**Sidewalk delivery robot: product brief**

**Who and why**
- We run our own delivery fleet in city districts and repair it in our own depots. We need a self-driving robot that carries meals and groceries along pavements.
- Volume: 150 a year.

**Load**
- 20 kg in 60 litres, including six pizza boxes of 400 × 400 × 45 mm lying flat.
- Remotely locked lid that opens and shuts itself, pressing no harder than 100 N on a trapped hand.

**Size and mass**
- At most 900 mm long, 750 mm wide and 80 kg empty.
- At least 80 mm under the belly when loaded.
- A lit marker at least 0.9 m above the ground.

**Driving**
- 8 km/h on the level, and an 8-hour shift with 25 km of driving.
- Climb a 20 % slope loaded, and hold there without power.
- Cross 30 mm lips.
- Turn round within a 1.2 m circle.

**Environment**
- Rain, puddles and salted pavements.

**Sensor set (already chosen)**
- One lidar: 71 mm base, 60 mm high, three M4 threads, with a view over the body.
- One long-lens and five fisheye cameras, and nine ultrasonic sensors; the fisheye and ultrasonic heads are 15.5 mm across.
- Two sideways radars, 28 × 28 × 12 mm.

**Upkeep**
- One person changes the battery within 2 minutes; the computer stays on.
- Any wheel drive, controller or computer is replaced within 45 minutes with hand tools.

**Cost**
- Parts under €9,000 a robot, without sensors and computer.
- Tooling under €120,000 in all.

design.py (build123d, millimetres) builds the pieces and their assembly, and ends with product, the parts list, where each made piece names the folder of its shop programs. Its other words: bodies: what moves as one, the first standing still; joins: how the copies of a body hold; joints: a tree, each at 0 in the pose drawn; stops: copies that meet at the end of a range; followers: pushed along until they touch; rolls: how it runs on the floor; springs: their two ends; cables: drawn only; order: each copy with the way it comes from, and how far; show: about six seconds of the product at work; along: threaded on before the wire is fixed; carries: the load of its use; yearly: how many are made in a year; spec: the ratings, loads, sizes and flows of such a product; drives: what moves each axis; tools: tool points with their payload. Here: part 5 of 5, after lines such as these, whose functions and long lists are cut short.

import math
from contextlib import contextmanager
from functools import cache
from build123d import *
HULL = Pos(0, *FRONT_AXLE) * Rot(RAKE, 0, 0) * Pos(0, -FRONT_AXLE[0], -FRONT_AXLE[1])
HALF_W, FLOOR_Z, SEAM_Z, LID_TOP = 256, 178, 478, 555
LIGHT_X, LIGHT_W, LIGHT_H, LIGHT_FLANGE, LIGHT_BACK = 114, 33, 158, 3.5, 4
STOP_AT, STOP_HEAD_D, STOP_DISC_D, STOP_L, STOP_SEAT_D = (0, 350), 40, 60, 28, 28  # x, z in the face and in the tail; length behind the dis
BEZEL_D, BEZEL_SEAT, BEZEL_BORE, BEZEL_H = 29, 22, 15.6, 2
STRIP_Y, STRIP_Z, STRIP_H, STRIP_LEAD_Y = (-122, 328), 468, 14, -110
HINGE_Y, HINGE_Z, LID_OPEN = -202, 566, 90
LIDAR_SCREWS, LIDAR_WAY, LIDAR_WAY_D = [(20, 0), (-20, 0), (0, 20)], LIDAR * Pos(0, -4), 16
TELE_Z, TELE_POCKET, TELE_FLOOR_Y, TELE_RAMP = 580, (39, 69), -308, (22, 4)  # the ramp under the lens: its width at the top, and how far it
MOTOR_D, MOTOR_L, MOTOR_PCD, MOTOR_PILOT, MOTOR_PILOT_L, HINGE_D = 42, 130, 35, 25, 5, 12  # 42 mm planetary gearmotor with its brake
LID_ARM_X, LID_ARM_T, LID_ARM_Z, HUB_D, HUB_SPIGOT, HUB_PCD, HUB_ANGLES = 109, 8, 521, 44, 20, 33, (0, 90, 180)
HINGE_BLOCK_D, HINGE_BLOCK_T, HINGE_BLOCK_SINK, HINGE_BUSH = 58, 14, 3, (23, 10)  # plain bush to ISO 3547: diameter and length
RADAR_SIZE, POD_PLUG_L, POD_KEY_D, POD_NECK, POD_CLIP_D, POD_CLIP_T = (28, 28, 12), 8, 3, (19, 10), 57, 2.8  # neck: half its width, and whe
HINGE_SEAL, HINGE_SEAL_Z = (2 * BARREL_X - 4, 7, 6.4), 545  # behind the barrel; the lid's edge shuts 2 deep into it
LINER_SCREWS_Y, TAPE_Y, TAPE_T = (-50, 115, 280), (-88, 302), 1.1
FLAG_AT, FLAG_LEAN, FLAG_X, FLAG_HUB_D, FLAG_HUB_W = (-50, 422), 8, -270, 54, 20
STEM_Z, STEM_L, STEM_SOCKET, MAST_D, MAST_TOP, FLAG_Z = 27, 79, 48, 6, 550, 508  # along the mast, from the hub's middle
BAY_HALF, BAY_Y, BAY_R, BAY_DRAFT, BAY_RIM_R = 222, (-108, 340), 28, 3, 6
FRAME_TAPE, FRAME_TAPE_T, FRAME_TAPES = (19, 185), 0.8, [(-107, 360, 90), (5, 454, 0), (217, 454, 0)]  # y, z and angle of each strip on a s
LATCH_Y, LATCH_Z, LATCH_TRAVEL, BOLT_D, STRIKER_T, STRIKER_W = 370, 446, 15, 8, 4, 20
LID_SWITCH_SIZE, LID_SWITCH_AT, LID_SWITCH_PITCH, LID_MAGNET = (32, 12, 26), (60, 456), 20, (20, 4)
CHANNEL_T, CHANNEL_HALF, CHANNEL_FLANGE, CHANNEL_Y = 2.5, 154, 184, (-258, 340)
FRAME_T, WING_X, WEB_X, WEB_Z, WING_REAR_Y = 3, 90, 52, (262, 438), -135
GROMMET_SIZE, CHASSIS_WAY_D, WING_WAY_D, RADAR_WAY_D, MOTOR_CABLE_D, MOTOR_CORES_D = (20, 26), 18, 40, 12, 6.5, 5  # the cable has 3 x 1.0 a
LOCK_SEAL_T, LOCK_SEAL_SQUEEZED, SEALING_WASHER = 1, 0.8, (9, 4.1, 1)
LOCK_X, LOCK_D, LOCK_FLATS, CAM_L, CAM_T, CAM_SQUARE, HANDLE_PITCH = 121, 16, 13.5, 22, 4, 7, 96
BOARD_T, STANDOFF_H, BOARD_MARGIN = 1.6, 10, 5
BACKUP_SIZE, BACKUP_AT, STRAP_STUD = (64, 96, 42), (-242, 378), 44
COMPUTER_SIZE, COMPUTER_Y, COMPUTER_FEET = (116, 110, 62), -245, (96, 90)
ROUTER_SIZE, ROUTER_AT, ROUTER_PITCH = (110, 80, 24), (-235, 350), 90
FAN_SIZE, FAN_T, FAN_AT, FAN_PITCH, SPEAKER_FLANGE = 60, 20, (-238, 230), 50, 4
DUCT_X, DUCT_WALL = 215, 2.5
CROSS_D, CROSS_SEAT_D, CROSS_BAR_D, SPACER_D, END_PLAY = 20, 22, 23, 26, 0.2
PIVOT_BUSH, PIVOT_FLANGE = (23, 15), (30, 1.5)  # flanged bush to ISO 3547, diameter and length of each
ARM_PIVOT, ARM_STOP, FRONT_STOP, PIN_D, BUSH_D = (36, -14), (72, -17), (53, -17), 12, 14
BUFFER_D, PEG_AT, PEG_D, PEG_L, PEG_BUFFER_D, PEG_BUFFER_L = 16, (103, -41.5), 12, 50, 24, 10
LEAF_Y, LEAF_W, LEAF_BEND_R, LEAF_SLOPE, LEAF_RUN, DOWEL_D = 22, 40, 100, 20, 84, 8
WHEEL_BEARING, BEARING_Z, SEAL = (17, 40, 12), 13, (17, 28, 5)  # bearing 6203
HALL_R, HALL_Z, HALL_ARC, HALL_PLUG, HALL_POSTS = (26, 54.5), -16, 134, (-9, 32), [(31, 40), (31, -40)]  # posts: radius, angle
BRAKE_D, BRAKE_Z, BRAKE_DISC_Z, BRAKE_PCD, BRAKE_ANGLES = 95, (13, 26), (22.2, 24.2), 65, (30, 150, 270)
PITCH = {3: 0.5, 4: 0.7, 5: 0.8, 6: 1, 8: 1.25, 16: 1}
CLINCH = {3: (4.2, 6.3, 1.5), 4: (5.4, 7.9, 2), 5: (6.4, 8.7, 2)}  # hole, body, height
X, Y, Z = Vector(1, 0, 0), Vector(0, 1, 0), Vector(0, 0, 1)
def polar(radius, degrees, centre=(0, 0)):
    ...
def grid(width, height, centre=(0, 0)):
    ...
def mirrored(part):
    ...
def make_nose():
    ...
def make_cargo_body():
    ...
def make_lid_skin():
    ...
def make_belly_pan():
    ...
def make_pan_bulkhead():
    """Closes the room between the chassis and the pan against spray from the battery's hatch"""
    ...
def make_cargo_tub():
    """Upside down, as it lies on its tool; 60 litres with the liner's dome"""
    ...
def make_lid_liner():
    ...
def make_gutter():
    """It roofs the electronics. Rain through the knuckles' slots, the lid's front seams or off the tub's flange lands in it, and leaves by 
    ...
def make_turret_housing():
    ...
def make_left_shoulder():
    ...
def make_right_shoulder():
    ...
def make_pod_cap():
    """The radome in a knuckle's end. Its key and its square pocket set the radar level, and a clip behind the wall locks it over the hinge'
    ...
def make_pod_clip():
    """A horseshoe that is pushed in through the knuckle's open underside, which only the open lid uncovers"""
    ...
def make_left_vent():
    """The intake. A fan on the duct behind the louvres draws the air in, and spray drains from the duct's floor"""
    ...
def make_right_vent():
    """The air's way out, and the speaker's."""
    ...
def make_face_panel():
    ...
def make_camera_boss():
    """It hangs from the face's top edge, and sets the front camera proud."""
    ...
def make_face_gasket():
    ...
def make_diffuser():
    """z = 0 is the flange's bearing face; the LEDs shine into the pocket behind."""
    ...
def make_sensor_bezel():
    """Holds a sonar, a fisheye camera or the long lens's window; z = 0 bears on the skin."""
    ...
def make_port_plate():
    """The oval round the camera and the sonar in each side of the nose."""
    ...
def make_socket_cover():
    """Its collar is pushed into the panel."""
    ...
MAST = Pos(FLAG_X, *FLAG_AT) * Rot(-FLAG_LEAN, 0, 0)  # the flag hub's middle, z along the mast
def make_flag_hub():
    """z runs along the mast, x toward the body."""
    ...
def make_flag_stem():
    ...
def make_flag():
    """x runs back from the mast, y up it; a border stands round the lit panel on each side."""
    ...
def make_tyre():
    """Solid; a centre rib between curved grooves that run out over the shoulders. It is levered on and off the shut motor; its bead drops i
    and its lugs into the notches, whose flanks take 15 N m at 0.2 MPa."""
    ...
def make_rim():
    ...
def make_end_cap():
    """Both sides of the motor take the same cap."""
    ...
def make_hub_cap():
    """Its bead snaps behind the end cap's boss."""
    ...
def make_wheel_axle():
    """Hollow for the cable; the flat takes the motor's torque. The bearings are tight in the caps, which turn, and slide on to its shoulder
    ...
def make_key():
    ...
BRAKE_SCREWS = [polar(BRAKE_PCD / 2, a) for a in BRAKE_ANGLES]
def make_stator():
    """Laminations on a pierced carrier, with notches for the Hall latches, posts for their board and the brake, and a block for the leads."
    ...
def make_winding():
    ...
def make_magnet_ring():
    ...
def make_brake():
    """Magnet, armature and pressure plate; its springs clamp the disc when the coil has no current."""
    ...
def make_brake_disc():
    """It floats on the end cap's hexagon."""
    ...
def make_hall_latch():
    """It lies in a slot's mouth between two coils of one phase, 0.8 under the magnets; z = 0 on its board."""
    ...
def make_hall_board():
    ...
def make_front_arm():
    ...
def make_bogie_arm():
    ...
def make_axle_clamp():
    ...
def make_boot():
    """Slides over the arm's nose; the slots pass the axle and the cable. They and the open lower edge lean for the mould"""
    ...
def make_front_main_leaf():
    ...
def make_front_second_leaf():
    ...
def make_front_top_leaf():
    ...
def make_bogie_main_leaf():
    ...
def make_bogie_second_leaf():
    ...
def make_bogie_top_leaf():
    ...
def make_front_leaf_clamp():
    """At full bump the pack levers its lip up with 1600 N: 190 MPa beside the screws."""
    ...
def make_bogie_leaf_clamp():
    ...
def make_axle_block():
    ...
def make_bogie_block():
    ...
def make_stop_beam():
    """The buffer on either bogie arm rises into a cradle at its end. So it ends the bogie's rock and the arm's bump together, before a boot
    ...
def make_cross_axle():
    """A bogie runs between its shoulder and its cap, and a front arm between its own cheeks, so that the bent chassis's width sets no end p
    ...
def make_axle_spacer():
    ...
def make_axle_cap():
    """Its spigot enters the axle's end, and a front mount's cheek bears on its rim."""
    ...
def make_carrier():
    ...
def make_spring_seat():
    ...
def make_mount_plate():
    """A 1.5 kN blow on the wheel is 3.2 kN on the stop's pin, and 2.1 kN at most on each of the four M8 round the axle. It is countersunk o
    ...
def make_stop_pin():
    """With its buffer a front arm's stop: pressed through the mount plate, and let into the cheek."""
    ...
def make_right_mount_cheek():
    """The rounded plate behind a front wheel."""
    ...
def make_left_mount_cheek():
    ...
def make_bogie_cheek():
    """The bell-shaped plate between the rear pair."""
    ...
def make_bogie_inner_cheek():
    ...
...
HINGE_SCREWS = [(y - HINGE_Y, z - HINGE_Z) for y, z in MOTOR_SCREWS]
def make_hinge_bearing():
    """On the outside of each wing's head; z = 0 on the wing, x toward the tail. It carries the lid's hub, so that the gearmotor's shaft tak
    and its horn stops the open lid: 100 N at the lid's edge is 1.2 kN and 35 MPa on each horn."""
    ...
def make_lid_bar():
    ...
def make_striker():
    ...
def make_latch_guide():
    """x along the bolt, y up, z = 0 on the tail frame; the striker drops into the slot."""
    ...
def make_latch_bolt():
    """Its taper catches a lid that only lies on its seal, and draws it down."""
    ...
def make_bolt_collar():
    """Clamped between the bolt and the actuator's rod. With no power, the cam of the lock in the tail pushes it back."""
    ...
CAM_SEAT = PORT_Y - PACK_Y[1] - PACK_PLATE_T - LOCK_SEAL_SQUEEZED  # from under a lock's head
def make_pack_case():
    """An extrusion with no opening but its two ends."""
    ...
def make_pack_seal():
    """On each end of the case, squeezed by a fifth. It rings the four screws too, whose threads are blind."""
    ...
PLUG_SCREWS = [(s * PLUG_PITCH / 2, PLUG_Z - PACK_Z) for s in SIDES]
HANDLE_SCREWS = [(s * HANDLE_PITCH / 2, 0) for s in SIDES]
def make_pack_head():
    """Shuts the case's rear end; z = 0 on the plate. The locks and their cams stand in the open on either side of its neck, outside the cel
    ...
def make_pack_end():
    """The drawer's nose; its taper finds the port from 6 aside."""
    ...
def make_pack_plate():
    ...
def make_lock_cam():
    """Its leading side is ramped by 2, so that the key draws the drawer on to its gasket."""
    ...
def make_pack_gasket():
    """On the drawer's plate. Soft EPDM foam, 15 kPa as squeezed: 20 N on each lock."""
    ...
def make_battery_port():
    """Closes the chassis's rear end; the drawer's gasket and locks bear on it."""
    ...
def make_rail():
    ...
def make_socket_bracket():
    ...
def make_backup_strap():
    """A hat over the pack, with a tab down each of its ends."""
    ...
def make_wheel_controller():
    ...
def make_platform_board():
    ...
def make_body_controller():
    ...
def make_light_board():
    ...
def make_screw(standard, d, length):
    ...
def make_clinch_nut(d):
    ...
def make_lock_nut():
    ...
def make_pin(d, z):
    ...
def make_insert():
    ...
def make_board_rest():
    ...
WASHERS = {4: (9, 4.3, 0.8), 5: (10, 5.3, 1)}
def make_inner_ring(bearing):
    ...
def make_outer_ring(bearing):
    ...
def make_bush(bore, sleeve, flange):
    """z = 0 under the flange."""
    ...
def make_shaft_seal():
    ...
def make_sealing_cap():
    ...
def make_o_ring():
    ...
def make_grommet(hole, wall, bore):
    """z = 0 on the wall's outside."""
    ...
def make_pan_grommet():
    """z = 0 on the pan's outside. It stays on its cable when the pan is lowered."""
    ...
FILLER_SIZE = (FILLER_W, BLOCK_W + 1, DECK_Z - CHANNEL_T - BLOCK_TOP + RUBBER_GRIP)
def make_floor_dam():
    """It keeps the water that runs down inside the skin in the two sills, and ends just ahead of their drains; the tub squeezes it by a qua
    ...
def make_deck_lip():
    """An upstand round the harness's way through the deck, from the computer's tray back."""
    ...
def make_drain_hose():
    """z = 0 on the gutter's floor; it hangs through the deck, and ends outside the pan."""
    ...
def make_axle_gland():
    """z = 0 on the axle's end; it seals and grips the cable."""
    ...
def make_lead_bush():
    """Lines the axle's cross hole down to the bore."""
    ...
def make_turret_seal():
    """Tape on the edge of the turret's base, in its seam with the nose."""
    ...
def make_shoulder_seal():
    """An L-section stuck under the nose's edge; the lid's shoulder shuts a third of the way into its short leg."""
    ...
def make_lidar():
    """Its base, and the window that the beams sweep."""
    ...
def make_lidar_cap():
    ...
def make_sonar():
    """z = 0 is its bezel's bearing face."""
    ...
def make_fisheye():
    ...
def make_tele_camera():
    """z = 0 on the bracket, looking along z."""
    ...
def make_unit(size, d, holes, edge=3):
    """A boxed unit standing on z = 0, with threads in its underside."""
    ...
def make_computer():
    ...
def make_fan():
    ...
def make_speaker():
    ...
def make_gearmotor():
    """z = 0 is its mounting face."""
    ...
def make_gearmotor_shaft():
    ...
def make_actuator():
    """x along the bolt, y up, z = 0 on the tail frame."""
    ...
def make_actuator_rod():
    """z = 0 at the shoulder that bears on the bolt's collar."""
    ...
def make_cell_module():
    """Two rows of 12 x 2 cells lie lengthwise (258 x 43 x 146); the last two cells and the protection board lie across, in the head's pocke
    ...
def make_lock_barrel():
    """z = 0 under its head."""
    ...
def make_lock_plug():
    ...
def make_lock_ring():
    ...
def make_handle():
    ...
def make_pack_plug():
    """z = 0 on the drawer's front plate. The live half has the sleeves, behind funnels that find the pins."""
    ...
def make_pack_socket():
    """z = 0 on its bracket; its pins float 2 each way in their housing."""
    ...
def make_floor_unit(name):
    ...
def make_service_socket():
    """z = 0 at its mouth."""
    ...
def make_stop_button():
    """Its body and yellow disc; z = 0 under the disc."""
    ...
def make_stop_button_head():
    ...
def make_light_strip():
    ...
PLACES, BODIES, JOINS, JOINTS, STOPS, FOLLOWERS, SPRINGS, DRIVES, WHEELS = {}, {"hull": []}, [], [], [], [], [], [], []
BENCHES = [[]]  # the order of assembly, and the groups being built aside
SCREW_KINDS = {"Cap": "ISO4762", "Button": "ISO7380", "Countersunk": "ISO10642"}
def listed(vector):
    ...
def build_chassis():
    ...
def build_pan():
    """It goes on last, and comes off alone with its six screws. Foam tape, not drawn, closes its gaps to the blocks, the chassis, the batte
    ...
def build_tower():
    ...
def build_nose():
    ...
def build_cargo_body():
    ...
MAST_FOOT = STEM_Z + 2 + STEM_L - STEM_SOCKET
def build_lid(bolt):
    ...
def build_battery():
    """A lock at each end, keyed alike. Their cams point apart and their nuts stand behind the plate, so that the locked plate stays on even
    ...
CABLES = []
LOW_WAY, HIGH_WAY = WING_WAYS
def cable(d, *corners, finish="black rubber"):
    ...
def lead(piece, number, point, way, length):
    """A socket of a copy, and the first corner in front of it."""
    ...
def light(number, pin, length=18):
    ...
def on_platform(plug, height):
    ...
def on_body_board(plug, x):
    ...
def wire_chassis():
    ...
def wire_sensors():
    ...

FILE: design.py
def wire_body():
    y, z = HIGH_WAY
    cable(5, (WING_X - MOTOR_L, HINGE_Y, HINGE_Z), (-60, HINGE_Y, HINGE_Z), (-60, y - 10, z), (-136, y - 10, z), *on_body_board("lid", -136)[::-1])
    cable(3, *lead("Latch actuator", 1, (ACTUATOR_X[0] + 36, -11, 10), -Y, 43), (-230, 358, 392), (-230, -140, 392), *on_body_board("latch", -172)[::-1])
    cable(2, *lead("Latch actuator", 1, (ACTUATOR_X[0] + 14, -11, 6), -Y, 18), *lead("Lid switch", 1, (8, -6, 6), -Y, 33)[::-1])
    cable(3, *lead("Lid switch", 1, (0, -6, 6), -Y, 48), (-230, 358, 402), (-230, -150, 402), (-180, -270, 402), *on_body_board("lid switches", -150)[::-1])
    cable(3, *on_body_board("headlights", -130), *light(2, 1, 30)[::-1])
    cable(3, *light(2, -1), (-LIGHT_X, -337, 250), (LIGHT_X, -338, 250), *light(1, 1, 20)[::-1])
    cable(3, *on_body_board("tail lights", -166), (-230, -140, 382), (-230, 358, 382), *light(4, -1, 22)[::-1])
    cable(3, *light(4, 1), *light(3, 1)[::-1])
    # Stop buttons: from the tail's to the nose's, and over the computer to the platform board
    stop = lambda number, x: lead("Stop button", number, (x, 0, -STOP_L), -Z, 12)
    cable(3, *stop(2, 0), (230, 358, 392), (230, -142, 392), (150, y - 10, z - 2), (50, y - 10, z - 2), (30, -324, 350), *stop(1, 4)[::-1], finish="red plastic")
    cable(3, *stop(1, -4), (-25, -324, 262), *on_platform("stops", 262)[::-1], finish="red plastic")
    strip_y, strip_z = STRIP_LEAD_Y, STRIP_Z - 2
    cable(2.5, (-HALF_W, strip_y, strip_z), (-230, strip_y, strip_z), (-226, strip_y - 4, 440), (-160, -130, 430), *on_body_board("right strip", -142)[::-1])
    cable(2.5, (HALF_W, strip_y, strip_z), (230, strip_y, strip_z), (226, strip_y - 4, 440), (170, -130, 430), (130, y + 10, z), (-118, y + 10, z), *on_body_board("left strip", -118)[::-1])
    mast = [(MAST * Pos(0, 0, height)).position for height in (MAST_TOP, 0)]
    cable(2, *mast, (-230, *FLAG_AT), (-228, -150, 410), *on_body_board("flag", -154)[::-1], finish="red plastic")
    y, z = LOW_WAY
    cable(2.5, *lead("Speaker", 1, (0, 16, 19), Y, 28), (-71, y - 6, z + 10), (-118, y - 6, z + 10), *on_body_board("speaker", -118)[::-1])
    top = FAN_AT[1] + FAN_SIZE / 2
    cable(2.5, (WING_X - 10, FAN_AT[0], top), (WING_X - 10, FAN_AT[0], z + 16), (70, y + 2, z + 10), (-126, y + 2, z + 10), *on_body_board("fan", -126)[::-1])
    cable(2.5, (DUCT_X - 10, FAN_AT[0], top), (DUCT_X - 10, FAN_AT[0], z + 16), (130, y + 6, z + 8), (-132, y + 6, z + 8), *on_body_board("fan", -132)[::-1])


# ======== Pieces
def made(folder, material, finish=None):
    return {"folder": folder, "material": material, **({"finish": finish} if finish else {})}


def bought(name, finish=None, grams=None, tapped=None, material=None):
    words = {"bought": name, "finish": finish, "grams": grams, "threads": tapped, "material": material}
    return {key: value for key, value in words.items() if value}


def screw(kind, size):
    return bought(f"{SCREW_KINDS[kind]} {size}", "blackened steel" if kind == "Countersunk" else "stainless steel")


def threads(d, points, start, end, male=False):
    return [{"male": male, "d": d, "pitch": PITCH[d], "from": [*p, start], "to": [*p, end]} for p in points]


def copies(name, piece):
    return [place * piece for place in PLACES[name]]


PIECES = {
    "Nose": made("nose", "ASA", "#1c1d21 plastic"),
    "Cargo body": made("cargo_body", "ASA", "#ececea plastic"),
    "Lid skin": made("lid_skin", "ASA", "#f6c700 plastic"),
    "Belly pan": made("belly_pan", "ASA", "#141416 plastic"),
    "Cargo tub": made("cargo_tub", "ASA", "#b9bcc0 plastic"),
    "Lid liner": made("lid_liner", "ASA", "#b9bcc0 plastic"),
    "Turret housing": made("turret_housing", "ASA", "#1c1d21 plastic"),
    "Left shoulder": made("left_shoulder", "ASA", "#1c1d21 plastic"),
    "Right shoulder": made("right_shoulder", "ASA", "#1c1d21 plastic"),
    "Pod cap": made("pod_cap", "PA12", "#1c1d21 paint"),
    "Left vent": made("left_vent", "PA12", "#1c1d21 paint"),
    "Right vent": made("right_vent", "PA12", "#1c1d21 paint"),
    "Face panel": made("face_panel", "PC", "#292b33 plastic"),
    "Camera boss": made("camera_boss", "PA12", "#1c1d21 paint"),
    "Face gasket": made("face_gasket", "foam", "black foam"),
    "Headlight diffuser": made("diffuser", "acrylic", "#ffffff plastic"),
    "Tail light diffuser": made("diffuser", "acrylic", "#c8141c plastic"),
    "Sensor bezel": made("sensor_bezel", "ASA", "#101012 plastic"),
    "Port plate": made("port_plate", "ASA", "#1c1d21 plastic"),
    "Socket cover": made("socket_cover", "rubber EPDM", "#24262c rubber"),
    "Flag hub": made("flag_hub", "PA12", "#1c1d21 paint"),
    "Flag stem": made("flag_stem", "aluminium 6061-T6", "#18191c paint"),
    "Flag": made("flag", "acrylic", "#e5162b plastic"),
    "Tyre": made("tyre", "rubber NR", "#2b2b2d rubber"),
    "Rim": made("rim", "aluminium 6061-T6", "aluminium"),
    "End cap": made("end_cap", "aluminium 6061-T6", "#18191c paint"),
    "Hub cap": made("hub_cap", "ASA", "#222328 plastic"),
    "Wheel axle": made("wheel_axle", "stainless steel 420", "stainless steel"),  # bar quenched and tempered, QT800
    "Hall board": made("hall_board", "FR4"),
    "Front arm": made("front_arm", "aluminium 6061-T6", "#18191c paint"),
    "Bogie arm": made("bogie_arm", "aluminium 6061-T6", "#18191c paint"),
    "Axle clamp": made("axle_clamp", "mild steel S235", "zinc steel"),
    "Boot": made("boot", "ASA", "#222328 plastic"),
    "Front main leaf": made("front_main_leaf", "spring steel", "black paint"),
    "Front second leaf": made("front_second_leaf", "spring steel", "black paint"),
    "Front top leaf": made("front_top_leaf", "spring steel", "black paint"),
    "Bogie main leaf": made("bogie_main_leaf", "spring steel", "black paint"),
    "Bogie second leaf": made("bogie_second_leaf", "spring steel", "black paint"),
    "Bogie top leaf": made("bogie_top_leaf", "spring steel", "black paint"),
    "Front leaf clamp": made("front_leaf_clamp", "structural steel S355", "zinc steel"),
    "Bogie leaf clamp": made("bogie_leaf_clamp", "mild steel S235", "zinc steel"),
    "Axle block": made("axle_block", "aluminium 6061-T6", "#18191c paint"),
    "Bogie block": made("bogie_block", "aluminium 6061-T6", "#18191c paint"),
    "Stop beam": made("stop_beam", "structural steel S355", "#18191c paint"),
    "Cross axle": made("cross_axle", "alloy steel 42CrMo4", "zinc steel"),
    "Axle spacer": made("axle_spacer", "stainless steel 303", "stainless steel"),
    "Axle cap": made("axle_cap", "aluminium 6061-T6", "#18191c paint"),
    "Carrier": made("carrier", "aluminium 6061-T6", "#18191c paint"),
    "Spring seat": made("spring_seat", "aluminium 6061-T6", "#18191c paint"),
    "Mount plate": made("mount_plate", "structural steel S355", "#18191c paint"),
    "Right mount cheek": made("right_mount_cheek", "structural steel S355", "#18191c paint"),
    "Left mount cheek": made("left_mount_cheek", "structural steel S355", "#18191c paint"),
    "Bogie cheek": made("bogie_cheek", "structural steel S355", "#18191c paint"),
    "Bogie inner cheek": made("bogie_inner_cheek", "structural steel S355", "#18191c paint"),
    "Cheek pin": made("cheek_pin", "stainless steel 420", "stainless steel"),  # bar quenched and tempered, QT800
    "Stop buffer": made("stop_buffer", "TPU", "black rubber"),
    "Peg buffer": made("peg_buffer", "TPU", "black rubber"),
    "Chassis": made("chassis", "galvanised steel DX51D", "zinc steel"),
    "Deck": made("deck", "aluminium 5052-H32", "#18191c paint"),
    "Left wing": made("left_wing", "aluminium 5052-H32", "aluminium"),
    "Right wing": made("right_wing", "aluminium 5052-H32", "aluminium"),
    "Lidar bracket": made("lidar_bracket", "aluminium 5052-H32", "aluminium"),
    "Tail frame": made("tail_frame", "aluminium 5052-H32", "aluminium"),
    "Floor pad": made("floor_pad", "foam", "grey foam"),
    "Lid arm": made("lid_arm", "aluminium 6061-T6", "aluminium"),
    "Drive hub": made("drive_hub", "stainless steel 303", "stainless steel"),
    "Idler hub": made("idler_hub", "stainless steel 303", "stainless steel"),
    "Hinge bearing": made("hinge_bearing", "aluminium 6061-T6", "aluminium"),
    "Lid bar": made("lid_bar", "aluminium 6061-T6", "aluminium"),
    "Striker": made("striker", "stainless steel 304", "stainless steel"),
    "Latch guide": made("latch_guide", "aluminium 6061-T6", "aluminium"),
    "Latch bolt": made("latch_bolt", "stainless steel 303", "stainless steel"),
    "Pack case": made("pack_case", "aluminium 6063-T6", "aluminium"),
    "Pack end": made("pack_end", "aluminium 6061-T6", "aluminium"),
    "Pack plate": made("pack_plate", "aluminium 5052-H32", "#18191c paint"),
    "Pack gasket": made("pack_gasket", "foam", "black foam"),
    "Lock cam": made("lock_cam", "stainless steel 304", "stainless steel"),
    "Battery port": made("battery_port", "aluminium 6061-T6", "aluminium"),

    "Rail": made("rail", "acetal (POM)", "black plastic"),
    "Socket bracket": made("socket_bracket", "aluminium 5052-H32", "aluminium"),
    "Backup strap": made("backup_strap", "aluminium 5052-H32", "aluminium"),
    "Computer tray": made("computer_tray", "aluminium 5052-H32", "aluminium"),
    "Deck hatch": made("deck_hatch", "aluminium 5052-H32", "aluminium"),
    "Left side frame": made("left_side_frame", "aluminium 5052-H32", "aluminium"),
    "Right side frame": made("right_side_frame", "aluminium 5052-H32", "aluminium"),
    "Gutter": made("gutter", "ASA", "#141416 plastic"),
    "Pan bulkhead": made("pan_bulkhead", "ASA", "#141416 plastic"),
    "Stop pin": made("stop_pin", "stainless steel 420", "stainless steel"),  # bar quenched and tempered, QT800
    "Bolt collar": made("bolt_collar", "stainless steel 304", "stainless steel"),
    "Pack head": made("pack_head", "aluminium 6061-T6", "aluminium"),
    "Pack seal": made("pack_seal", "rubber EPDM", "black rubber"),
    "Pod clip": made("pod_clip", "PA12", "grey plastic"),
    "Wheel controller": made("wheel_controller", "FR4"),
    "Platform board": made("platform_board", "FR4"),
    "Body controller": made("body_controller", "FR4"),
    "Light board": made("light_board", "FR4"),
    "Stator": bought("frameless outrunner stator 109 x 20, 18 teeth, 36 V 150 W, 1.1 N m/A, 1.5 ohm, with thermistor and three Hall notches", "steel", 620, threads(3, [polar(r, 90 + a) for r, a in HALL_POSTS], HALL_Z, HALL_Z + 7)),
    "Winding": bought("frameless outrunner stator 109 x 20, 18 teeth, 36 V 150 W, 1.1 N m/A, 1.5 ohm, with thermistor and three Hall notches", "copper", 260),
    "Magnet ring": bought("outrunner rotor ring 122 x 24 with 20 NdFeB magnets", "steel", 345),
    "Hall latch": bought("bipolar Hall latch DRV5013AG, flat TO-92, 5 V 0.02 W", "black plastic", 0.1),
    "Brake": bought("spring-applied ring brake 95 x 13, 4 N m, 36 V, 1.5 W held off", "steel", 370, threads(3, BRAKE_SCREWS, BRAKE_Z[0], BRAKE_Z[0] + 7)),
    "Brake disc": bought("spring-applied ring brake 95 x 13, 4 N m, 36 V, 1.5 W held off", "#5a5248 plastic", 20),
    "Key": bought("parallel key DIN 6885 A 6x6x11", "steel", 3),
    "Bearing 6203 inner ring": bought("BEARING 6203"),
    "Bearing 6203 outer ring": bought("BEARING 6203"),
    "Shaft seal": bought("radial lip seal 17 x 28 x 5 NBR", "black rubber", 4, None, "rubber NBR"),
    "Sealing cap": bought("sealing end cap 28 x 5 NBR", "black rubber", 4, None, "rubber NBR"),
    "O-ring": bought("ORING 122x2"),
    "Leaf dowel": bought("ISO2338 8x40"),
    "Stop peg": bought("ISO2338 12x50"),
    "Bush": bought("flanged polymer plain bearing 12 x 14 x 12", "#4a4a4a plastic", 1, None, "acetal (POM)"),
    "Pivot bush": bought("flanged polymer plain bearing 20 x 23 x 16.5, 80 MPa", "#4a4a4a plastic", 3, None, "acetal (POM)"),
    "Hinge bush": bought("polymer plain bearing 20 x 23 x 10, 80 MPa", "#4a4a4a plastic", 2, None, "acetal (POM)"),
    "Axle gland": bought("push-in cable grommet 6.5 x 9 EPDM", "black rubber", 1, None, "rubber EPDM"),
    "Lead bush": bought("cable bush 9 x 10, silicone", "black rubber", 1, None, "silicone"),
    "Grommet": bought("slide-in angled cable grommet 6.5, for a slot 20 x 3, EPDM", "black rubber", 3, None, "rubber EPDM"),
    "Chassis grommet": bought("cable grommet 14 x 18 x 2.5 EPDM", "black rubber", 1, None, "rubber EPDM"),
    "Wing grommet": bought("cable grommet 35 x 40 x 3 EPDM", "black rubber", 3, None, "rubber EPDM"),
    "Radar grommet": bought("cable grommet 8 x 12 x 3 EPDM", "black rubber", 1, None, "rubber EPDM"),
    "Drain hose": bought("drain hose 10 x 7 EPDM with a grommet end", "black rubber", 14, None, "rubber EPDM"),
    "Left shoulder seal": bought("self-adhesive EPDM foam L-section 8.5 x 6", "black foam", 1, None, "foam"),
    "Right shoulder seal": bought("self-adhesive EPDM foam L-section 8.5 x 6", "black foam", 1, None, "foam"),
    "Turret seal": bought("self-adhesive EPDM foam tape 2 x 1.5", "black foam", 1, None, "foam"),
    "Hinge seal": bought("self-adhesive EPDM foam tape 7 x 6.4", "black foam", 1, None, "foam"),
    "Lid seal": bought("self-adhesive EPDM foam lip profile, 9 wide, 15 N/m, joined to a ring", "black foam", 25, None, "foam"),
    "Slot filler": bought("self-adhesive EPDM foam bar 8 x 19", "black foam", 2, None, "foam"),
    "Floor dam": bought("self-adhesive closed-cell EPDM foam strip 8 x 8", "black foam", 11, None, "foam"),
    "Deck lip": bought("self-adhesive closed-cell EPDM foam strip 6 x 10", "black foam", 2, None, "foam"),
    "Lock seal": bought("flat sealing ring 16 x 20 x 1 EPDM", "black rubber", 0.2, None, "rubber EPDM"),
    "Sealing washer": bought("bonded sealing washer M4, stainless steel and EPDM", "stainless steel", 0.3),
    "Pack vent": bought("self-adhesive ePTFE vent membrane 12.7", "white plastic", 0.1),
    "Lid magnet": bought("MAGNET 20x4"),
    "Mounting tape": bought("double-sided acrylic foam tape 8 x 1.1", "grey foam", 3, None, "foam"),
    "Frame tape": bought("double-sided acrylic foam tape 19 x 0.8", "grey foam", 2, None, "foam"),
    "Lidar": bought("64-beam lidar 12 V 10 W", "#0b3c50 plastic", 400, threads(4, LIDAR_SCREWS, 0, 8)),
    "Lidar cap": bought("64-beam lidar 12 V 10 W", "#e8e8ea paint", 70),
    "Sonar": bought("ultrasonic distance sensor 12 V 0.2 W, sealed", "#d4d6da plastic", 14),
    "Fisheye camera": bought("fisheye camera module 190 deg, 12 V 1 W over coax, sealed", "#0c0c10 plastic", 30),
    "Long-lens camera": bought("long-lens camera module 12 V 1 W over coax", "#0c0c10 plastic", 55, threads(3, [(x, z - TELE_Z) for x, z in TELE_SCREWS], 0, 7)),
    "Camera window": bought("tinted glass window 15.5 x 2", "#101418 glass", 1, None, "glass"),
    "Radar": bought("77 GHz radar module 12 V 2 W", "black plastic", 25),
    "Antenna": bought("adhesive on-metal antenna, four in one: 2 x LTE, Wi-Fi, GNSS", "black plastic", 60),
    "Computer": bought("embedded computer 12 V 40 W with heat sink", "#18191c paint", 1100, threads(4, grid(*COMPUTER_FEET), 0, 8)),
    "Router": bought("LTE, Wi-Fi and GNSS router with PoE switch 12 V 5 W", "aluminium", 290, threads(4, ROUTER_FEET, 0, 8)),
    "Inertial unit": bought("inertial measurement unit 5 V 0.3 W", "#d9621e paint", 25, threads(4, IMU_FEET, 0, 8)),
    "Fan": bought("fan 60 x 20 mm 12 V 2 W, IP55", "black plastic", 45),
    "Speaker": bought("loudspeaker 60 mm 8 ohm 3 W, waterproof", "black plastic", 70),
    "Lid gearmotor": bought("DC gear motor 42 mm 24 V 35 W 1:150, back-drivable, with encoder and power-off brake 0.08 N m", "steel", 790, threads(4, HINGE_SCREWS, 0, -8)),
    "Lid gearmotor shaft": bought("DC gear motor 42 mm 24 V 35 W 1:150, back-drivable, with encoder and power-off brake 0.08 N m", "steel", 40),
    "Latch actuator": bought("door-lock linear actuator 12 V 2 W, 15 mm stroke, 20 N, back-drivable at 10 N, with limit switches and an end signal", "black plastic", 45, threads(4, [(-x, z - LATCH_Z) for x, z in ACTUATOR_SCREWS], 0, 8)),
    "Latch actuator rod": bought("door-lock linear actuator 12 V 2 W, 15 mm stroke, 20 N, back-drivable at 10 N, with limit switches and an end signal", "stainless steel", 8, threads(4, [(0, 0)], 0, -10, male=True)),
    "Lid switch": bought("magnetic Hall switch 12 V 0.1 W, on at 15 mT, sealed", "black plastic", 20, threads(4, LID_SWITCH_FEET, 0, 8)),
    "Cell module": bought("lithium-ion module 36 V 25 Ah, 10S5P of 5 Ah 21700 cells, with 60 A fuse, protection circuit and thermistor", "#2c62b8 plastic", 4300),
    "Backup battery": bought("lithium-ion pack 21.6 V 4 Ah with protection circuit and thermistor", "#2c62b8 plastic", 520),
    "Lock barrel": bought("keyed quarter-turn cam lock 16 mm, IP65, with keyway shutter", "chrome", 16, threads(LOCK_D, [(0, 0)], -1, CAM_SEAT + 0.1, male=True)),
    "Lock plug": bought("keyed quarter-turn cam lock 16 mm, IP65, with keyway shutter", "chrome", 10, threads(4, [(0, 0)], CAM_SEAT - CAM_T + 0.2, CAM_SEAT - CAM_T + 7.2)),
    "Lock ring": bought("panel nut M16 x 1", "zinc steel", 4, threads(LOCK_D, [(0, 0)], 0, 4)),
    "Handle": bought("pull handle, 96 between centres", "black plastic", 16, threads(4, HANDLE_SCREWS, 0, 9)),
    "Pack plug": bought("blind-mate battery connector 60 A, potted half with sleeves", "#e0b020 plastic", 45, threads(4, [(x, 0) for x, _ in PLUG_SCREWS], 0, 8)),
    "Pack socket": bought("blind-mate battery connector 60 A, half with floating pins", "#e0b020 plastic", 35, threads(4, [(x, 0) for x, _ in PLUG_SCREWS], 0, -8)),
    "Contactor": bought("sealed DC contactor 60 A 72 V, coil 12 V 3 W", "black plastic", 130),
    "Fuse box": bought("covered fuse box with two feeds and a minus bar, mini blades 58 V: 3 x 20 A and 15 A switched, 10 A live", "black plastic", 70),
    "Brake resistor": bought("aluminium-housed braking resistor 3.3 ohm, 100 W steady, 1 kW for 5 s", "aluminium", 140),
    "Service socket": bought("sealed service socket 22 mm, Ethernet and two power pins", "black plastic", 15),
    "Stop button": bought("latching emergency-stop button 16 mm with 40 mm head and yellow disc, twist to release, two opening contacts 60 V 0.5 A, IP65", "#f6c700 plastic", 25, threads(LOCK_D, [(0, 0)], -1, -12, male=True)),
    "Stop button head": bought("latching emergency-stop button 16 mm with 40 mm head and yellow disc, twist to release, two opening contacts 60 V 0.5 A, IP65", "#c8141c plastic", 12),
    "Light strip": bought("sealed LED strip 12 V 3 W, 450 long", "#cdd8ff plastic", 25),
    "Mast": bought("pultruded glass-fibre tube 6 x 4", "black plastic", 14),
    "Flag lamp": bought("LED 12 V 0.2 W, 5 mm, red, with resistor and leads", "#ff3030 plastic", 1),
    "Clinch nut M4": bought("CLINCH M4"),
    "Clinch nut M5": bought("CLINCH M5"),
    "Standoff": bought("STANDOFF M3x10"),
    "Stud": bought("STUD M4x12"),
    "Board rest": bought("FOOT 10x7.5"),
    "Insert M4": bought("INSERT M4x6"),
    "Lock nut M4": bought("ISO10511 M4"),
    "Washer M4": bought("ISO7089 M4"),
    "Washer M5": bought("ISO7089 M5"),
}

if __name__ == "__main__":
    build_chassis()
    build_tower()
    build_nose()
    build_lid(build_cargo_body())
    build_battery()
    build_pan()
    wire_chassis()
    wire_sensors()
    wire_body()
    assembly = Compound(children=[
        *copies("Nose", make_nose()),  # Nose
        *copies("Cargo body", make_cargo_body()),  # Cargo body
        *copies("Lid skin", make_lid_skin()),  # Lid skin
        *copies("Belly pan", make_belly_pan()),  # Belly pan
        *copies("Cargo tub", make_cargo_tub()),  # Cargo tub
        *copies("Lid liner", make_lid_liner()),  # Lid liner
        *copies("Turret housing", make_turret_housing()),  # Turret housing
        *copies("Left shoulder", make_left_shoulder()),  # Left shoulder
        *copies("Right shoulder", make_right_shoulder()),  # Right shoulder
        *copies("Pod cap", make_pod_cap()),  # Pod cap
        *copies("Left vent", make_left_vent()),  # Left vent
        *copies("Right vent", make_right_vent()),  # Right vent
        *copies("Face panel", make_face_panel()),  # Face panel
        *copies("Camera boss", make_camera_boss()),  # Camera boss
        *copies("Face gasket", make_face_gasket()),  # Face gasket
        *copies("Headlight diffuser", make_diffuser()),  # Headlight diffuser
        *copies("Tail light diffuser", make_diffuser()),  # Tail light diffuser
        *copies("Sensor bezel", make_sensor_bezel()),  # Sensor bezel
        *copies("Port plate", make_port_plate()),  # Port plate
        *copies("Socket cover", make_socket_cover()),  # Socket cover
        *copies("Flag hub", make_flag_hub()),  # Flag hub
        *copies("Flag stem", make_flag_stem()),  # Flag stem
        *copies("Flag", make_flag()),  # Flag
        *copies("Tyre", make_tyre()),  # Tyre
        *copies("Rim", make_rim()),  # Rim
        *copies("End cap", make_end_cap()),  # End cap
        *copies("Hub cap", make_hub_cap()),  # Hub cap
        *copies("Wheel axle", make_wheel_axle()),  # Wheel axle
        *copies("Hall board", make_hall_board()),  # Hall board
        *copies("Front arm", make_front_arm()),  # Front arm
        *copies("Bogie arm", make_bogie_arm()),  # Bogie arm
        *copies("Axle clamp", make_axle_clamp()),  # Axle clamp
        *copies("Boot", make_boot()),  # Boot
        *copies("Front main leaf", make_front_main_leaf()),  # Front main leaf
        *copies("Front second leaf", make_front_second_leaf()),  # Front second leaf
        *copies("Front top leaf", make_front_top_leaf()),  # Front top leaf
        *copies("Bogie main leaf", make_bogie_main_leaf()),  # Bogie main leaf
        *copies("Bogie second leaf", make_bogie_second_leaf()),  # Bogie second leaf
        *copies("Bogie top leaf", make_bogie_top_leaf()),  # Bogie top leaf
        *copies("Front leaf clamp", make_front_leaf_clamp()),  # Front leaf clamp
        *copies("Bogie leaf clamp", make_bogie_leaf_clamp()),  # Bogie leaf clamp
        *copies("Axle block", make_axle_block()),  # Axle block
        *copies("Bogie block", make_bogie_block()),  # Bogie block
        *copies("Stop beam", make_stop_beam()),  # Stop beam
        *copies("Cross axle", make_cross_axle()),  # Cross axle
        *copies("Axle spacer", make_axle_spacer()),  # Axle spacer
        *copies("Axle cap", make_axle_cap()),  # Axle cap
        *copies("Carrier", make_carrier()),  # Carrier
        *copies("Spring seat", make_spring_seat()),  # Spring seat
        *copies("Mount plate", make_mount_plate()),  # Mount plate
        *copies("Right mount cheek", make_right_mount_cheek()),  # Right mount cheek
        *copies("Left mount cheek", make_left_mount_cheek()),  # Left mount cheek
        *copies("Bogie cheek", make_bogie_cheek()),  # Bogie cheek
        *copies("Bogie inner cheek", make_bogie_inner_cheek()),  # Bogie inner cheek
        *copies("Cheek pin", make_cheek_pin()),  # Cheek pin
        *copies("Stop buffer", make_stop_buffer()),  # Stop buffer
        *copies("Peg buffer", make_peg_buffer()),  # Peg buffer
        *copies("Chassis", make_chassis()),  # Chassis
        *copies("Deck", make_deck()),  # Deck
        *copies("Left wing", make_left_wing()),  # Left wing
        *copies("Right wing", make_right_wing()),  # Right wing
        *copies("Lidar bracket", make_lidar_bracket()),  # Lidar bracket
        *copies("Tail frame", make_tail_frame()),  # Tail frame
        *copies("Floor pad", make_floor_pad()),  # Floor pad
        *copies("Lid seal", make_lid_seal()),  # Lid seal
        *copies("Lid arm", make_lid_arm()),  # Lid arm
        *copies("Drive hub", make_drive_hub()),  # Drive hub
        *copies("Idler hub", make_idler_hub()),  # Idler hub
        *copies("Hinge bearing", make_hinge_bearing()),  # Hinge bearing
        *copies("Lid bar", make_lid_bar()),  # Lid bar
        *copies("Striker", make_striker()),  # Striker
        *copies("Latch guide", make_latch_guide()),  # Latch guide
        *copies("Latch bolt", make_latch_bolt()),  # Latch bolt
        *copies("Pack case", make_pack_case()),  # Pack case
        *copies("Pack end", make_pack_end()),  # Pack end
        *copies("Pack plate", make_pack_plate()),  # Pack plate
        *copies("Pack gasket", make_pack_gasket()),  # Pack gasket
        *copies("Lock cam", make_lock_cam()),  # Lock cam
        *copies("Battery port", make_battery_port()),  # Battery port
        *copies("Rail", make_rail()),  # Rail
        *copies("Socket bracket", make_socket_bracket()),  # Socket bracket
        *copies("Backup strap", make_backup_strap()),  # Backup strap
        *copies("Computer tray", make_computer_tray()),  # Computer tray
        *copies("Deck hatch", make_deck_hatch()),  # Deck hatch
        *copies("Left side frame", make_left_side_frame()),  # Left side frame
        *copies("Right side frame", make_right_side_frame()),  # Right side frame
        *copies("Gutter", make_gutter()),  # Gutter
        *copies("Pan bulkhead", make_pan_bulkhead()),  # Pan bulkhead
        *copies("Wheel controller", make_wheel_controller()),  # Wheel controller
        *copies("Platform board", make_platform_board()),  # Platform board
        *copies("Body controller", make_body_controller()),  # Body controller
        *copies("Light board", make_light_board()),  # Light board
        *copies("Stop pin", make_stop_pin()),  # Stop pin
        *copies("Pod clip", make_pod_clip()),  # Pod clip
        *copies("Bolt collar", make_bolt_collar()),  # Bolt collar
        *copies("Pack head", make_pack_head()),  # Pack head
        *copies("Pack seal", make_pack_seal()),  # Pack seal
        *copies("Stator", make_stator()),  # Stator
        *copies("Winding", make_winding()),  # Winding
        *copies("Magnet ring", make_magnet_ring()),  # Magnet ring
        *copies("Hall latch", make_hall_latch()),  # Hall latch
        *copies("Brake", make_brake()),  # Brake
        *copies("Brake disc", make_brake_disc()),  # Brake disc
        *copies("Key", make_key()),  # Key
        *copies("Bearing 6203 inner ring", make_inner_ring(WHEEL_BEARING)),  # Bearing 6203 inner ring
        *copies("Bearing 6203 outer ring", make_outer_ring(WHEEL_BEARING)),  # Bearing 6203 outer ring
        *copies("Shaft seal", make_shaft_seal()),  # Shaft seal
        *copies("Sealing cap", make_sealing_cap()),  # Sealing cap
        *copies("O-ring", make_o_ring()),  # O-ring
        *copies("Leaf dowel", make_pin(DOWEL_D, (0, 40))),  # Leaf dowel
        *copies("Stop peg", make_pin(PEG_D, (0, PEG_L))),  # Stop peg
        *copies("Bush", make_bush(PIN_D, (BUSH_D, 11), (20, 1))),  # Bush
        *copies("Pivot bush", make_bush(CROSS_D, PIVOT_BUSH, PIVOT_FLANGE)),  # Pivot bush
        *copies("Hinge bush", tube(HINGE_BUSH[0], HUB_SPIGOT, HINGE_BUSH[1])),  # Hinge bush
        *copies("Axle gland", make_axle_gland()),  # Axle gland
        *copies("Lead bush", make_lead_bush()),  # Lead bush
        *copies("Grommet", make_pan_grommet()),  # Grommet
        *copies("Chassis grommet", make_grommet(CHASSIS_WAY_D, CHANNEL_T, 14)),  # Chassis grommet
        *copies("Wing grommet", make_grommet(WING_WAY_D, FRAME_T, 35)),  # Wing grommet
        *copies("Radar grommet", make_grommet(RADAR_WAY_D, FRAME_T, 8)),  # Radar grommet
        *copies("Drain hose", make_drain_hose()),  # Drain hose
        *copies("Left shoulder seal", make_shoulder_seal()),  # Left shoulder seal
        *copies("Right shoulder seal", mirrored(make_shoulder_seal())),  # Right shoulder seal
        *copies("Turret seal", make_turret_seal()),  # Turret seal
        *copies("Hinge seal", make_unit(HINGE_SEAL, 0, [], 0)),  # Hinge seal
        *copies("Slot filler", make_unit(FILLER_SIZE, 0, [], 0)),  # Slot filler
        *copies("Floor dam", make_floor_dam()),  # Floor dam
        *copies("Deck lip", make_deck_lip()),  # Deck lip
        *copies("Lock seal", tube(LOCK_D + 4, LOCK_D, LOCK_SEAL_T)),  # Lock seal
        *copies("Sealing washer", tube(*SEALING_WASHER)),  # Sealing washer
        *copies("Pack vent", make_pin(12.7, (0, 0.3))),  # Pack vent
        *copies("Lid magnet", make_pin(LID_MAGNET[0], (0, LID_MAGNET[1]))),  # Lid magnet
        *copies("Mounting tape", make_unit((LID_ARM_T, TAPE_Y[1] - TAPE_Y[0], TAPE_T), 0, [], 0)),  # Mounting tape
        *copies("Frame tape", make_unit((*FRAME_TAPE, FRAME_TAPE_T), 0, [], 0)),  # Frame tape
        *copies("Lidar", make_lidar()),  # Lidar
        *copies("Lidar cap", make_lidar_cap()),  # Lidar cap
        *copies("Sonar", make_sonar()),  # Sonar
        *copies("Fisheye camera", make_fisheye()),  # Fisheye camera
        *copies("Long-lens camera", make_tele_camera()),  # Long-lens camera
        *copies("Camera window", make_pin(BEZEL_BORE - 0.1, (0, 2))),  # Camera window
        *copies("Radar", make_unit(RADAR_SIZE, 0, [])),  # Radar
        *copies("Antenna", make_unit((120, 40, 8), 0, [])),  # Antenna
        *copies("Computer", make_computer()),  # Computer
        *copies("Router", make_unit(ROUTER_SIZE, 4, ROUTER_FEET)),  # Router
        *copies("Inertial unit", make_unit((44, 22, 14), 4, IMU_FEET)),  # Inertial unit
        *copies("Fan", make_fan()),  # Fan
        *copies("Speaker", make_speaker()),  # Speaker
        *copies("Lid gearmotor", make_gearmotor()),  # Lid gearmotor
        *copies("Lid gearmotor shaft", make_gearmotor_shaft()),  # Lid gearmotor shaft
        *copies("Latch actuator", make_actuator()),  # Latch actuator
        *copies("Latch actuator rod", make_actuator_rod()),  # Latch actuator rod
        *copies("Lid switch", make_unit(LID_SWITCH_SIZE, 4, LID_SWITCH_FEET, 1)),  # Lid switch
        *copies("Cell module", make_cell_module()),  # Cell module
        *copies("Backup battery", make_unit(BACKUP_SIZE, 0, [], 9)),  # Backup battery
        *copies("Lock barrel", make_lock_barrel()),  # Lock barrel
        *copies("Lock plug", make_lock_plug()),  # Lock plug
        *copies("Lock ring", make_lock_ring()),  # Lock ring
        *copies("Handle", make_handle()),  # Handle
        *copies("Pack plug", make_pack_plug()),  # Pack plug
        *copies("Pack socket", make_pack_socket()),  # Pack socket
        *copies("Contactor", make_floor_unit("Contactor")),  # Contactor
        *copies("Fuse box", make_floor_unit("Fuse box")),  # Fuse box
        *copies("Brake resistor", make_floor_unit("Brake resistor")),  # Brake resistor
        *copies("Service socket", make_service_socket()),  # Service socket
        *copies("Stop button", make_stop_button()),  # Stop button
        *copies("Stop button head", make_stop_button_head()),  # Stop button head
        *copies("Light strip", make_light_strip()),  # Light strip
        *copies("Mast", tube(MAST_D - 0.1, 4, MAST_TOP - MAST_FOOT)),  # Mast
        *copies("Flag lamp", make_pin(5, (0, 8.6))),  # Flag lamp
        *copies("Clinch nut M4", make_clinch_nut(4)),  # Clinch nut M4
        *copies("Clinch nut M5", make_clinch_nut(5)),  # Clinch nut M5
        *copies("Standoff", tube(CLINCH[3][0], 3, STANDOFF_H)),  # Standoff
        *copies("Stud", make_pin(4, (0, 12))),  # Stud
        *copies("Board rest", make_board_rest()),  # Board rest
        *copies("Insert M4", make_insert()),  # Insert M4
        *copies("Lock nut M4", make_lock_nut()),  # Lock nut M4
        *copies("Washer M4", tube(*WASHERS[4])),  # Washer M4
        *copies("Washer M5", tube(*WASHERS[5])),  # Washer M5
        *copies("Button screw M3x6", make_screw("ISO7380", 3, 6)),  # Button screw M3x6
        *copies("Button screw M3x8", make_screw("ISO7380", 3, 8)),  # Button screw M3x8
        *copies("Button screw M3x12", make_screw("ISO7380", 3, 12)),  # Button screw M3x12
        *copies("Button screw M4x6", make_screw("ISO7380", 4, 6)),  # Button screw M4x6
        *copies("Button screw M4x8", make_screw("ISO7380", 4, 8)),  # Button screw M4x8
        *copies("Button screw M4x10", make_screw("ISO7380", 4, 10)),  # Button screw M4x10
        *copies("Button screw M4x12", make_screw("ISO7380", 4, 12)),  # Button screw M4x12
        *copies("Button screw M4x14", make_screw("ISO7380", 4, 14)),  # Button screw M4x14
        *copies("Button screw M4x16", make_screw("ISO7380", 4, 16)),  # Button screw M4x16
        *copies("Button screw M4x20", make_screw("ISO7380", 4, 20)),  # Button screw M4x20
        *copies("Button screw M4x25", make_screw("ISO7380", 4, 25)),  # Button screw M4x25

        *copies("Button screw M4x30", make_screw("ISO7380", 4, 30)),  # Button screw M4x30
        *copies("Button screw M4x40", make_screw("ISO7380", 4, 40)),  # Button screw M4x40
        *copies("Button screw M5x10", make_screw("ISO7380", 5, 10)),  # Button screw M5x10
        *copies("Button screw M5x12", make_screw("ISO7380", 5, 12)),  # Button screw M5x12
        *copies("Button screw M5x14", make_screw("ISO7380", 5, 14)),  # Button screw M5x14
        *copies("Button screw M6x16", make_screw("ISO7380", 6, 16)),  # Button screw M6x16
        *copies("Button screw M6x18", make_screw("ISO7380", 6, 18)),  # Button screw M6x18
        *copies("Button screw M6x20", make_screw("ISO7380", 6, 20)),  # Button screw M6x20
        *copies("Cap screw M3x30", make_screw("ISO4762", 3, 30)),  # Cap screw M3x30
        *copies("Cap screw M8x20", make_screw("ISO4762", 8, 20)),  # Cap screw M8x20
        *copies("Cap screw M8x65", make_screw("ISO4762", 8, 65)),  # Cap screw M8x65
        *copies("Countersunk screw M4x8", make_screw("ISO10642", 4, 8)),  # Countersunk screw M4x8
        *copies("Countersunk screw M4x12", make_screw("ISO10642", 4, 12)),  # Countersunk screw M4x12
        *copies("Countersunk screw M5x12", make_screw("ISO10642", 5, 12)),  # Countersunk screw M5x12
        *copies("Countersunk screw M6x16", make_screw("ISO10642", 6, 16)),  # Countersunk screw M6x16
        *copies("Countersunk screw M8x20", make_screw("ISO10642", 8, 20)),  # Countersunk screw M8x20
        *copies("Countersunk screw M8x25", make_screw("ISO10642", 8, 25)),  # Countersunk screw M8x25
    ])

product = {
    "name": "Six-wheeled sidewalk delivery robot",
    "yearly": 150,
    "pieces": {**PIECES, **{name: screw(*name.split(" screw ")) for name in PLACES if name not in PIECES}},
    "bodies": BODIES,
    "joins": JOINS,
    "joints": JOINTS,
    "stops": STOPS,
    "followers": FOLLOWERS,
    "springs": SPRINGS,
    "drives": DRIVES,
    "rolls": {"along": [0, -1, 0], "wheels": WHEELS},
    # Rails. 36 V, 50 A peak: the drawer's pack, with its own 60 A fuse. It feeds the contactor, and from the contactor's live terminal through a 10 A fuse the platform board; the fuse box lies under the deck's hatch.
    # Backup 21.6 V: under the main pack's cut-off, so it gives current only with the drawer out; the 24 V rail keeps it charged. The drawer is the main switch: three minutes
    # after it is pulled, or at once on command, the computer shuts down and the platform board opens the backup's switch.
    # Drive bus 36 V, 47 A peak, behind the contactor; a 20 A fuse for each wheel controller (15.5 A peak). The platform board precharges the bus through a 15 A fuse, and reads it back
    # to find a welded contact. Over 42.5 V a comparator switches in the brake resistor: 547 W, against the 442 W that six motors return at 4 N m from 8 km/h.
    # The remote stop, the latching watchdog or either stop button drops the contactor and the brakes' feed together. The buttons' contacts lie in series in the coil's lead and in the brakes' feed,
    # and so need no controller. After a stop the platform board also opens its own switches to both, and only a remote command closes them again: a button twisted free on a slope must not free the brakes.
    # 24 V 5 A (lid motor, and the body controller with its own 12 V converter) and two of 12 V (computer, cameras, IMU; router, lidar, contactor's coil): converters on the platform board.
    # Hub motors, with Hall latches, thermistor and brake: one channel of a wheel controller each, by the 6.5 mm cable through the axle. 4 N m at 8 km/h takes 3.6 A and 31 V;
    # 15 N m at rest takes 13.6 A in the winding and 7.7 A from the bus. They slow the robot by regeneration.
    # The brakes' coils have a feed of their own, which the motors can't hold up: a 0.5 A fuse and a switch on the platform board, the fourth core of the wheels' CAN lead, and a 0.1 A fuse
    # for each wheel. With the lid open, a stop, a fault or no pack their springs hold 24 N m, which is 90 kg on a slope of 28 %. To wheel a dead robot away, a 36 V pack is plugged
    # into the service socket in the face: its two power pins free all six brakes through a diode, whatever the controllers do.
    # Lid motor with its encoder and brake, latch with its end signal, lid switch, two fans, speaker, lights, strips, flag lamp, two sonar buses and both radars: the body controller.
    # Six cameras (coax) and the IMU: the computer. Lidar (power over Ethernet), antenna and service socket: the router. CAN joins computer and all controllers.
    "cables": CABLES,
    "order": BENCHES[0],
    "carries": [{"on": ["Cargo tub-1"], "newtons": 200}],
    "tools": [{"on": "Cargo tub-1", "at": listed((HULL * Pos(0, sum(BAY_Y) / 2, 300)).position), "payload_kg": 20}],
    "show": [{"light": True, "seconds": 0.3}, {"move": {"roll": 700}, "seconds": 1.5}, {"move": {"latch": LATCH_TRAVEL}, "seconds": 1}, {"move": {"lid": LID_OPEN}, "seconds": 2.3}, {"move": {"lid": 0}, "seconds": 2.3}, {"move": {"latch": 0}, "seconds": 1}],
    # Mean watts over a shift, two thirds of it under way: computer 25, sensors and router 26, lights and fans 9, converters 6, controllers, contactor and brakes 13, wheels 31. The pack holds 900 Wh.
    "spec": {"grams": 70000, "volts": 36, "watts": 110, "run_hours": 8},
}
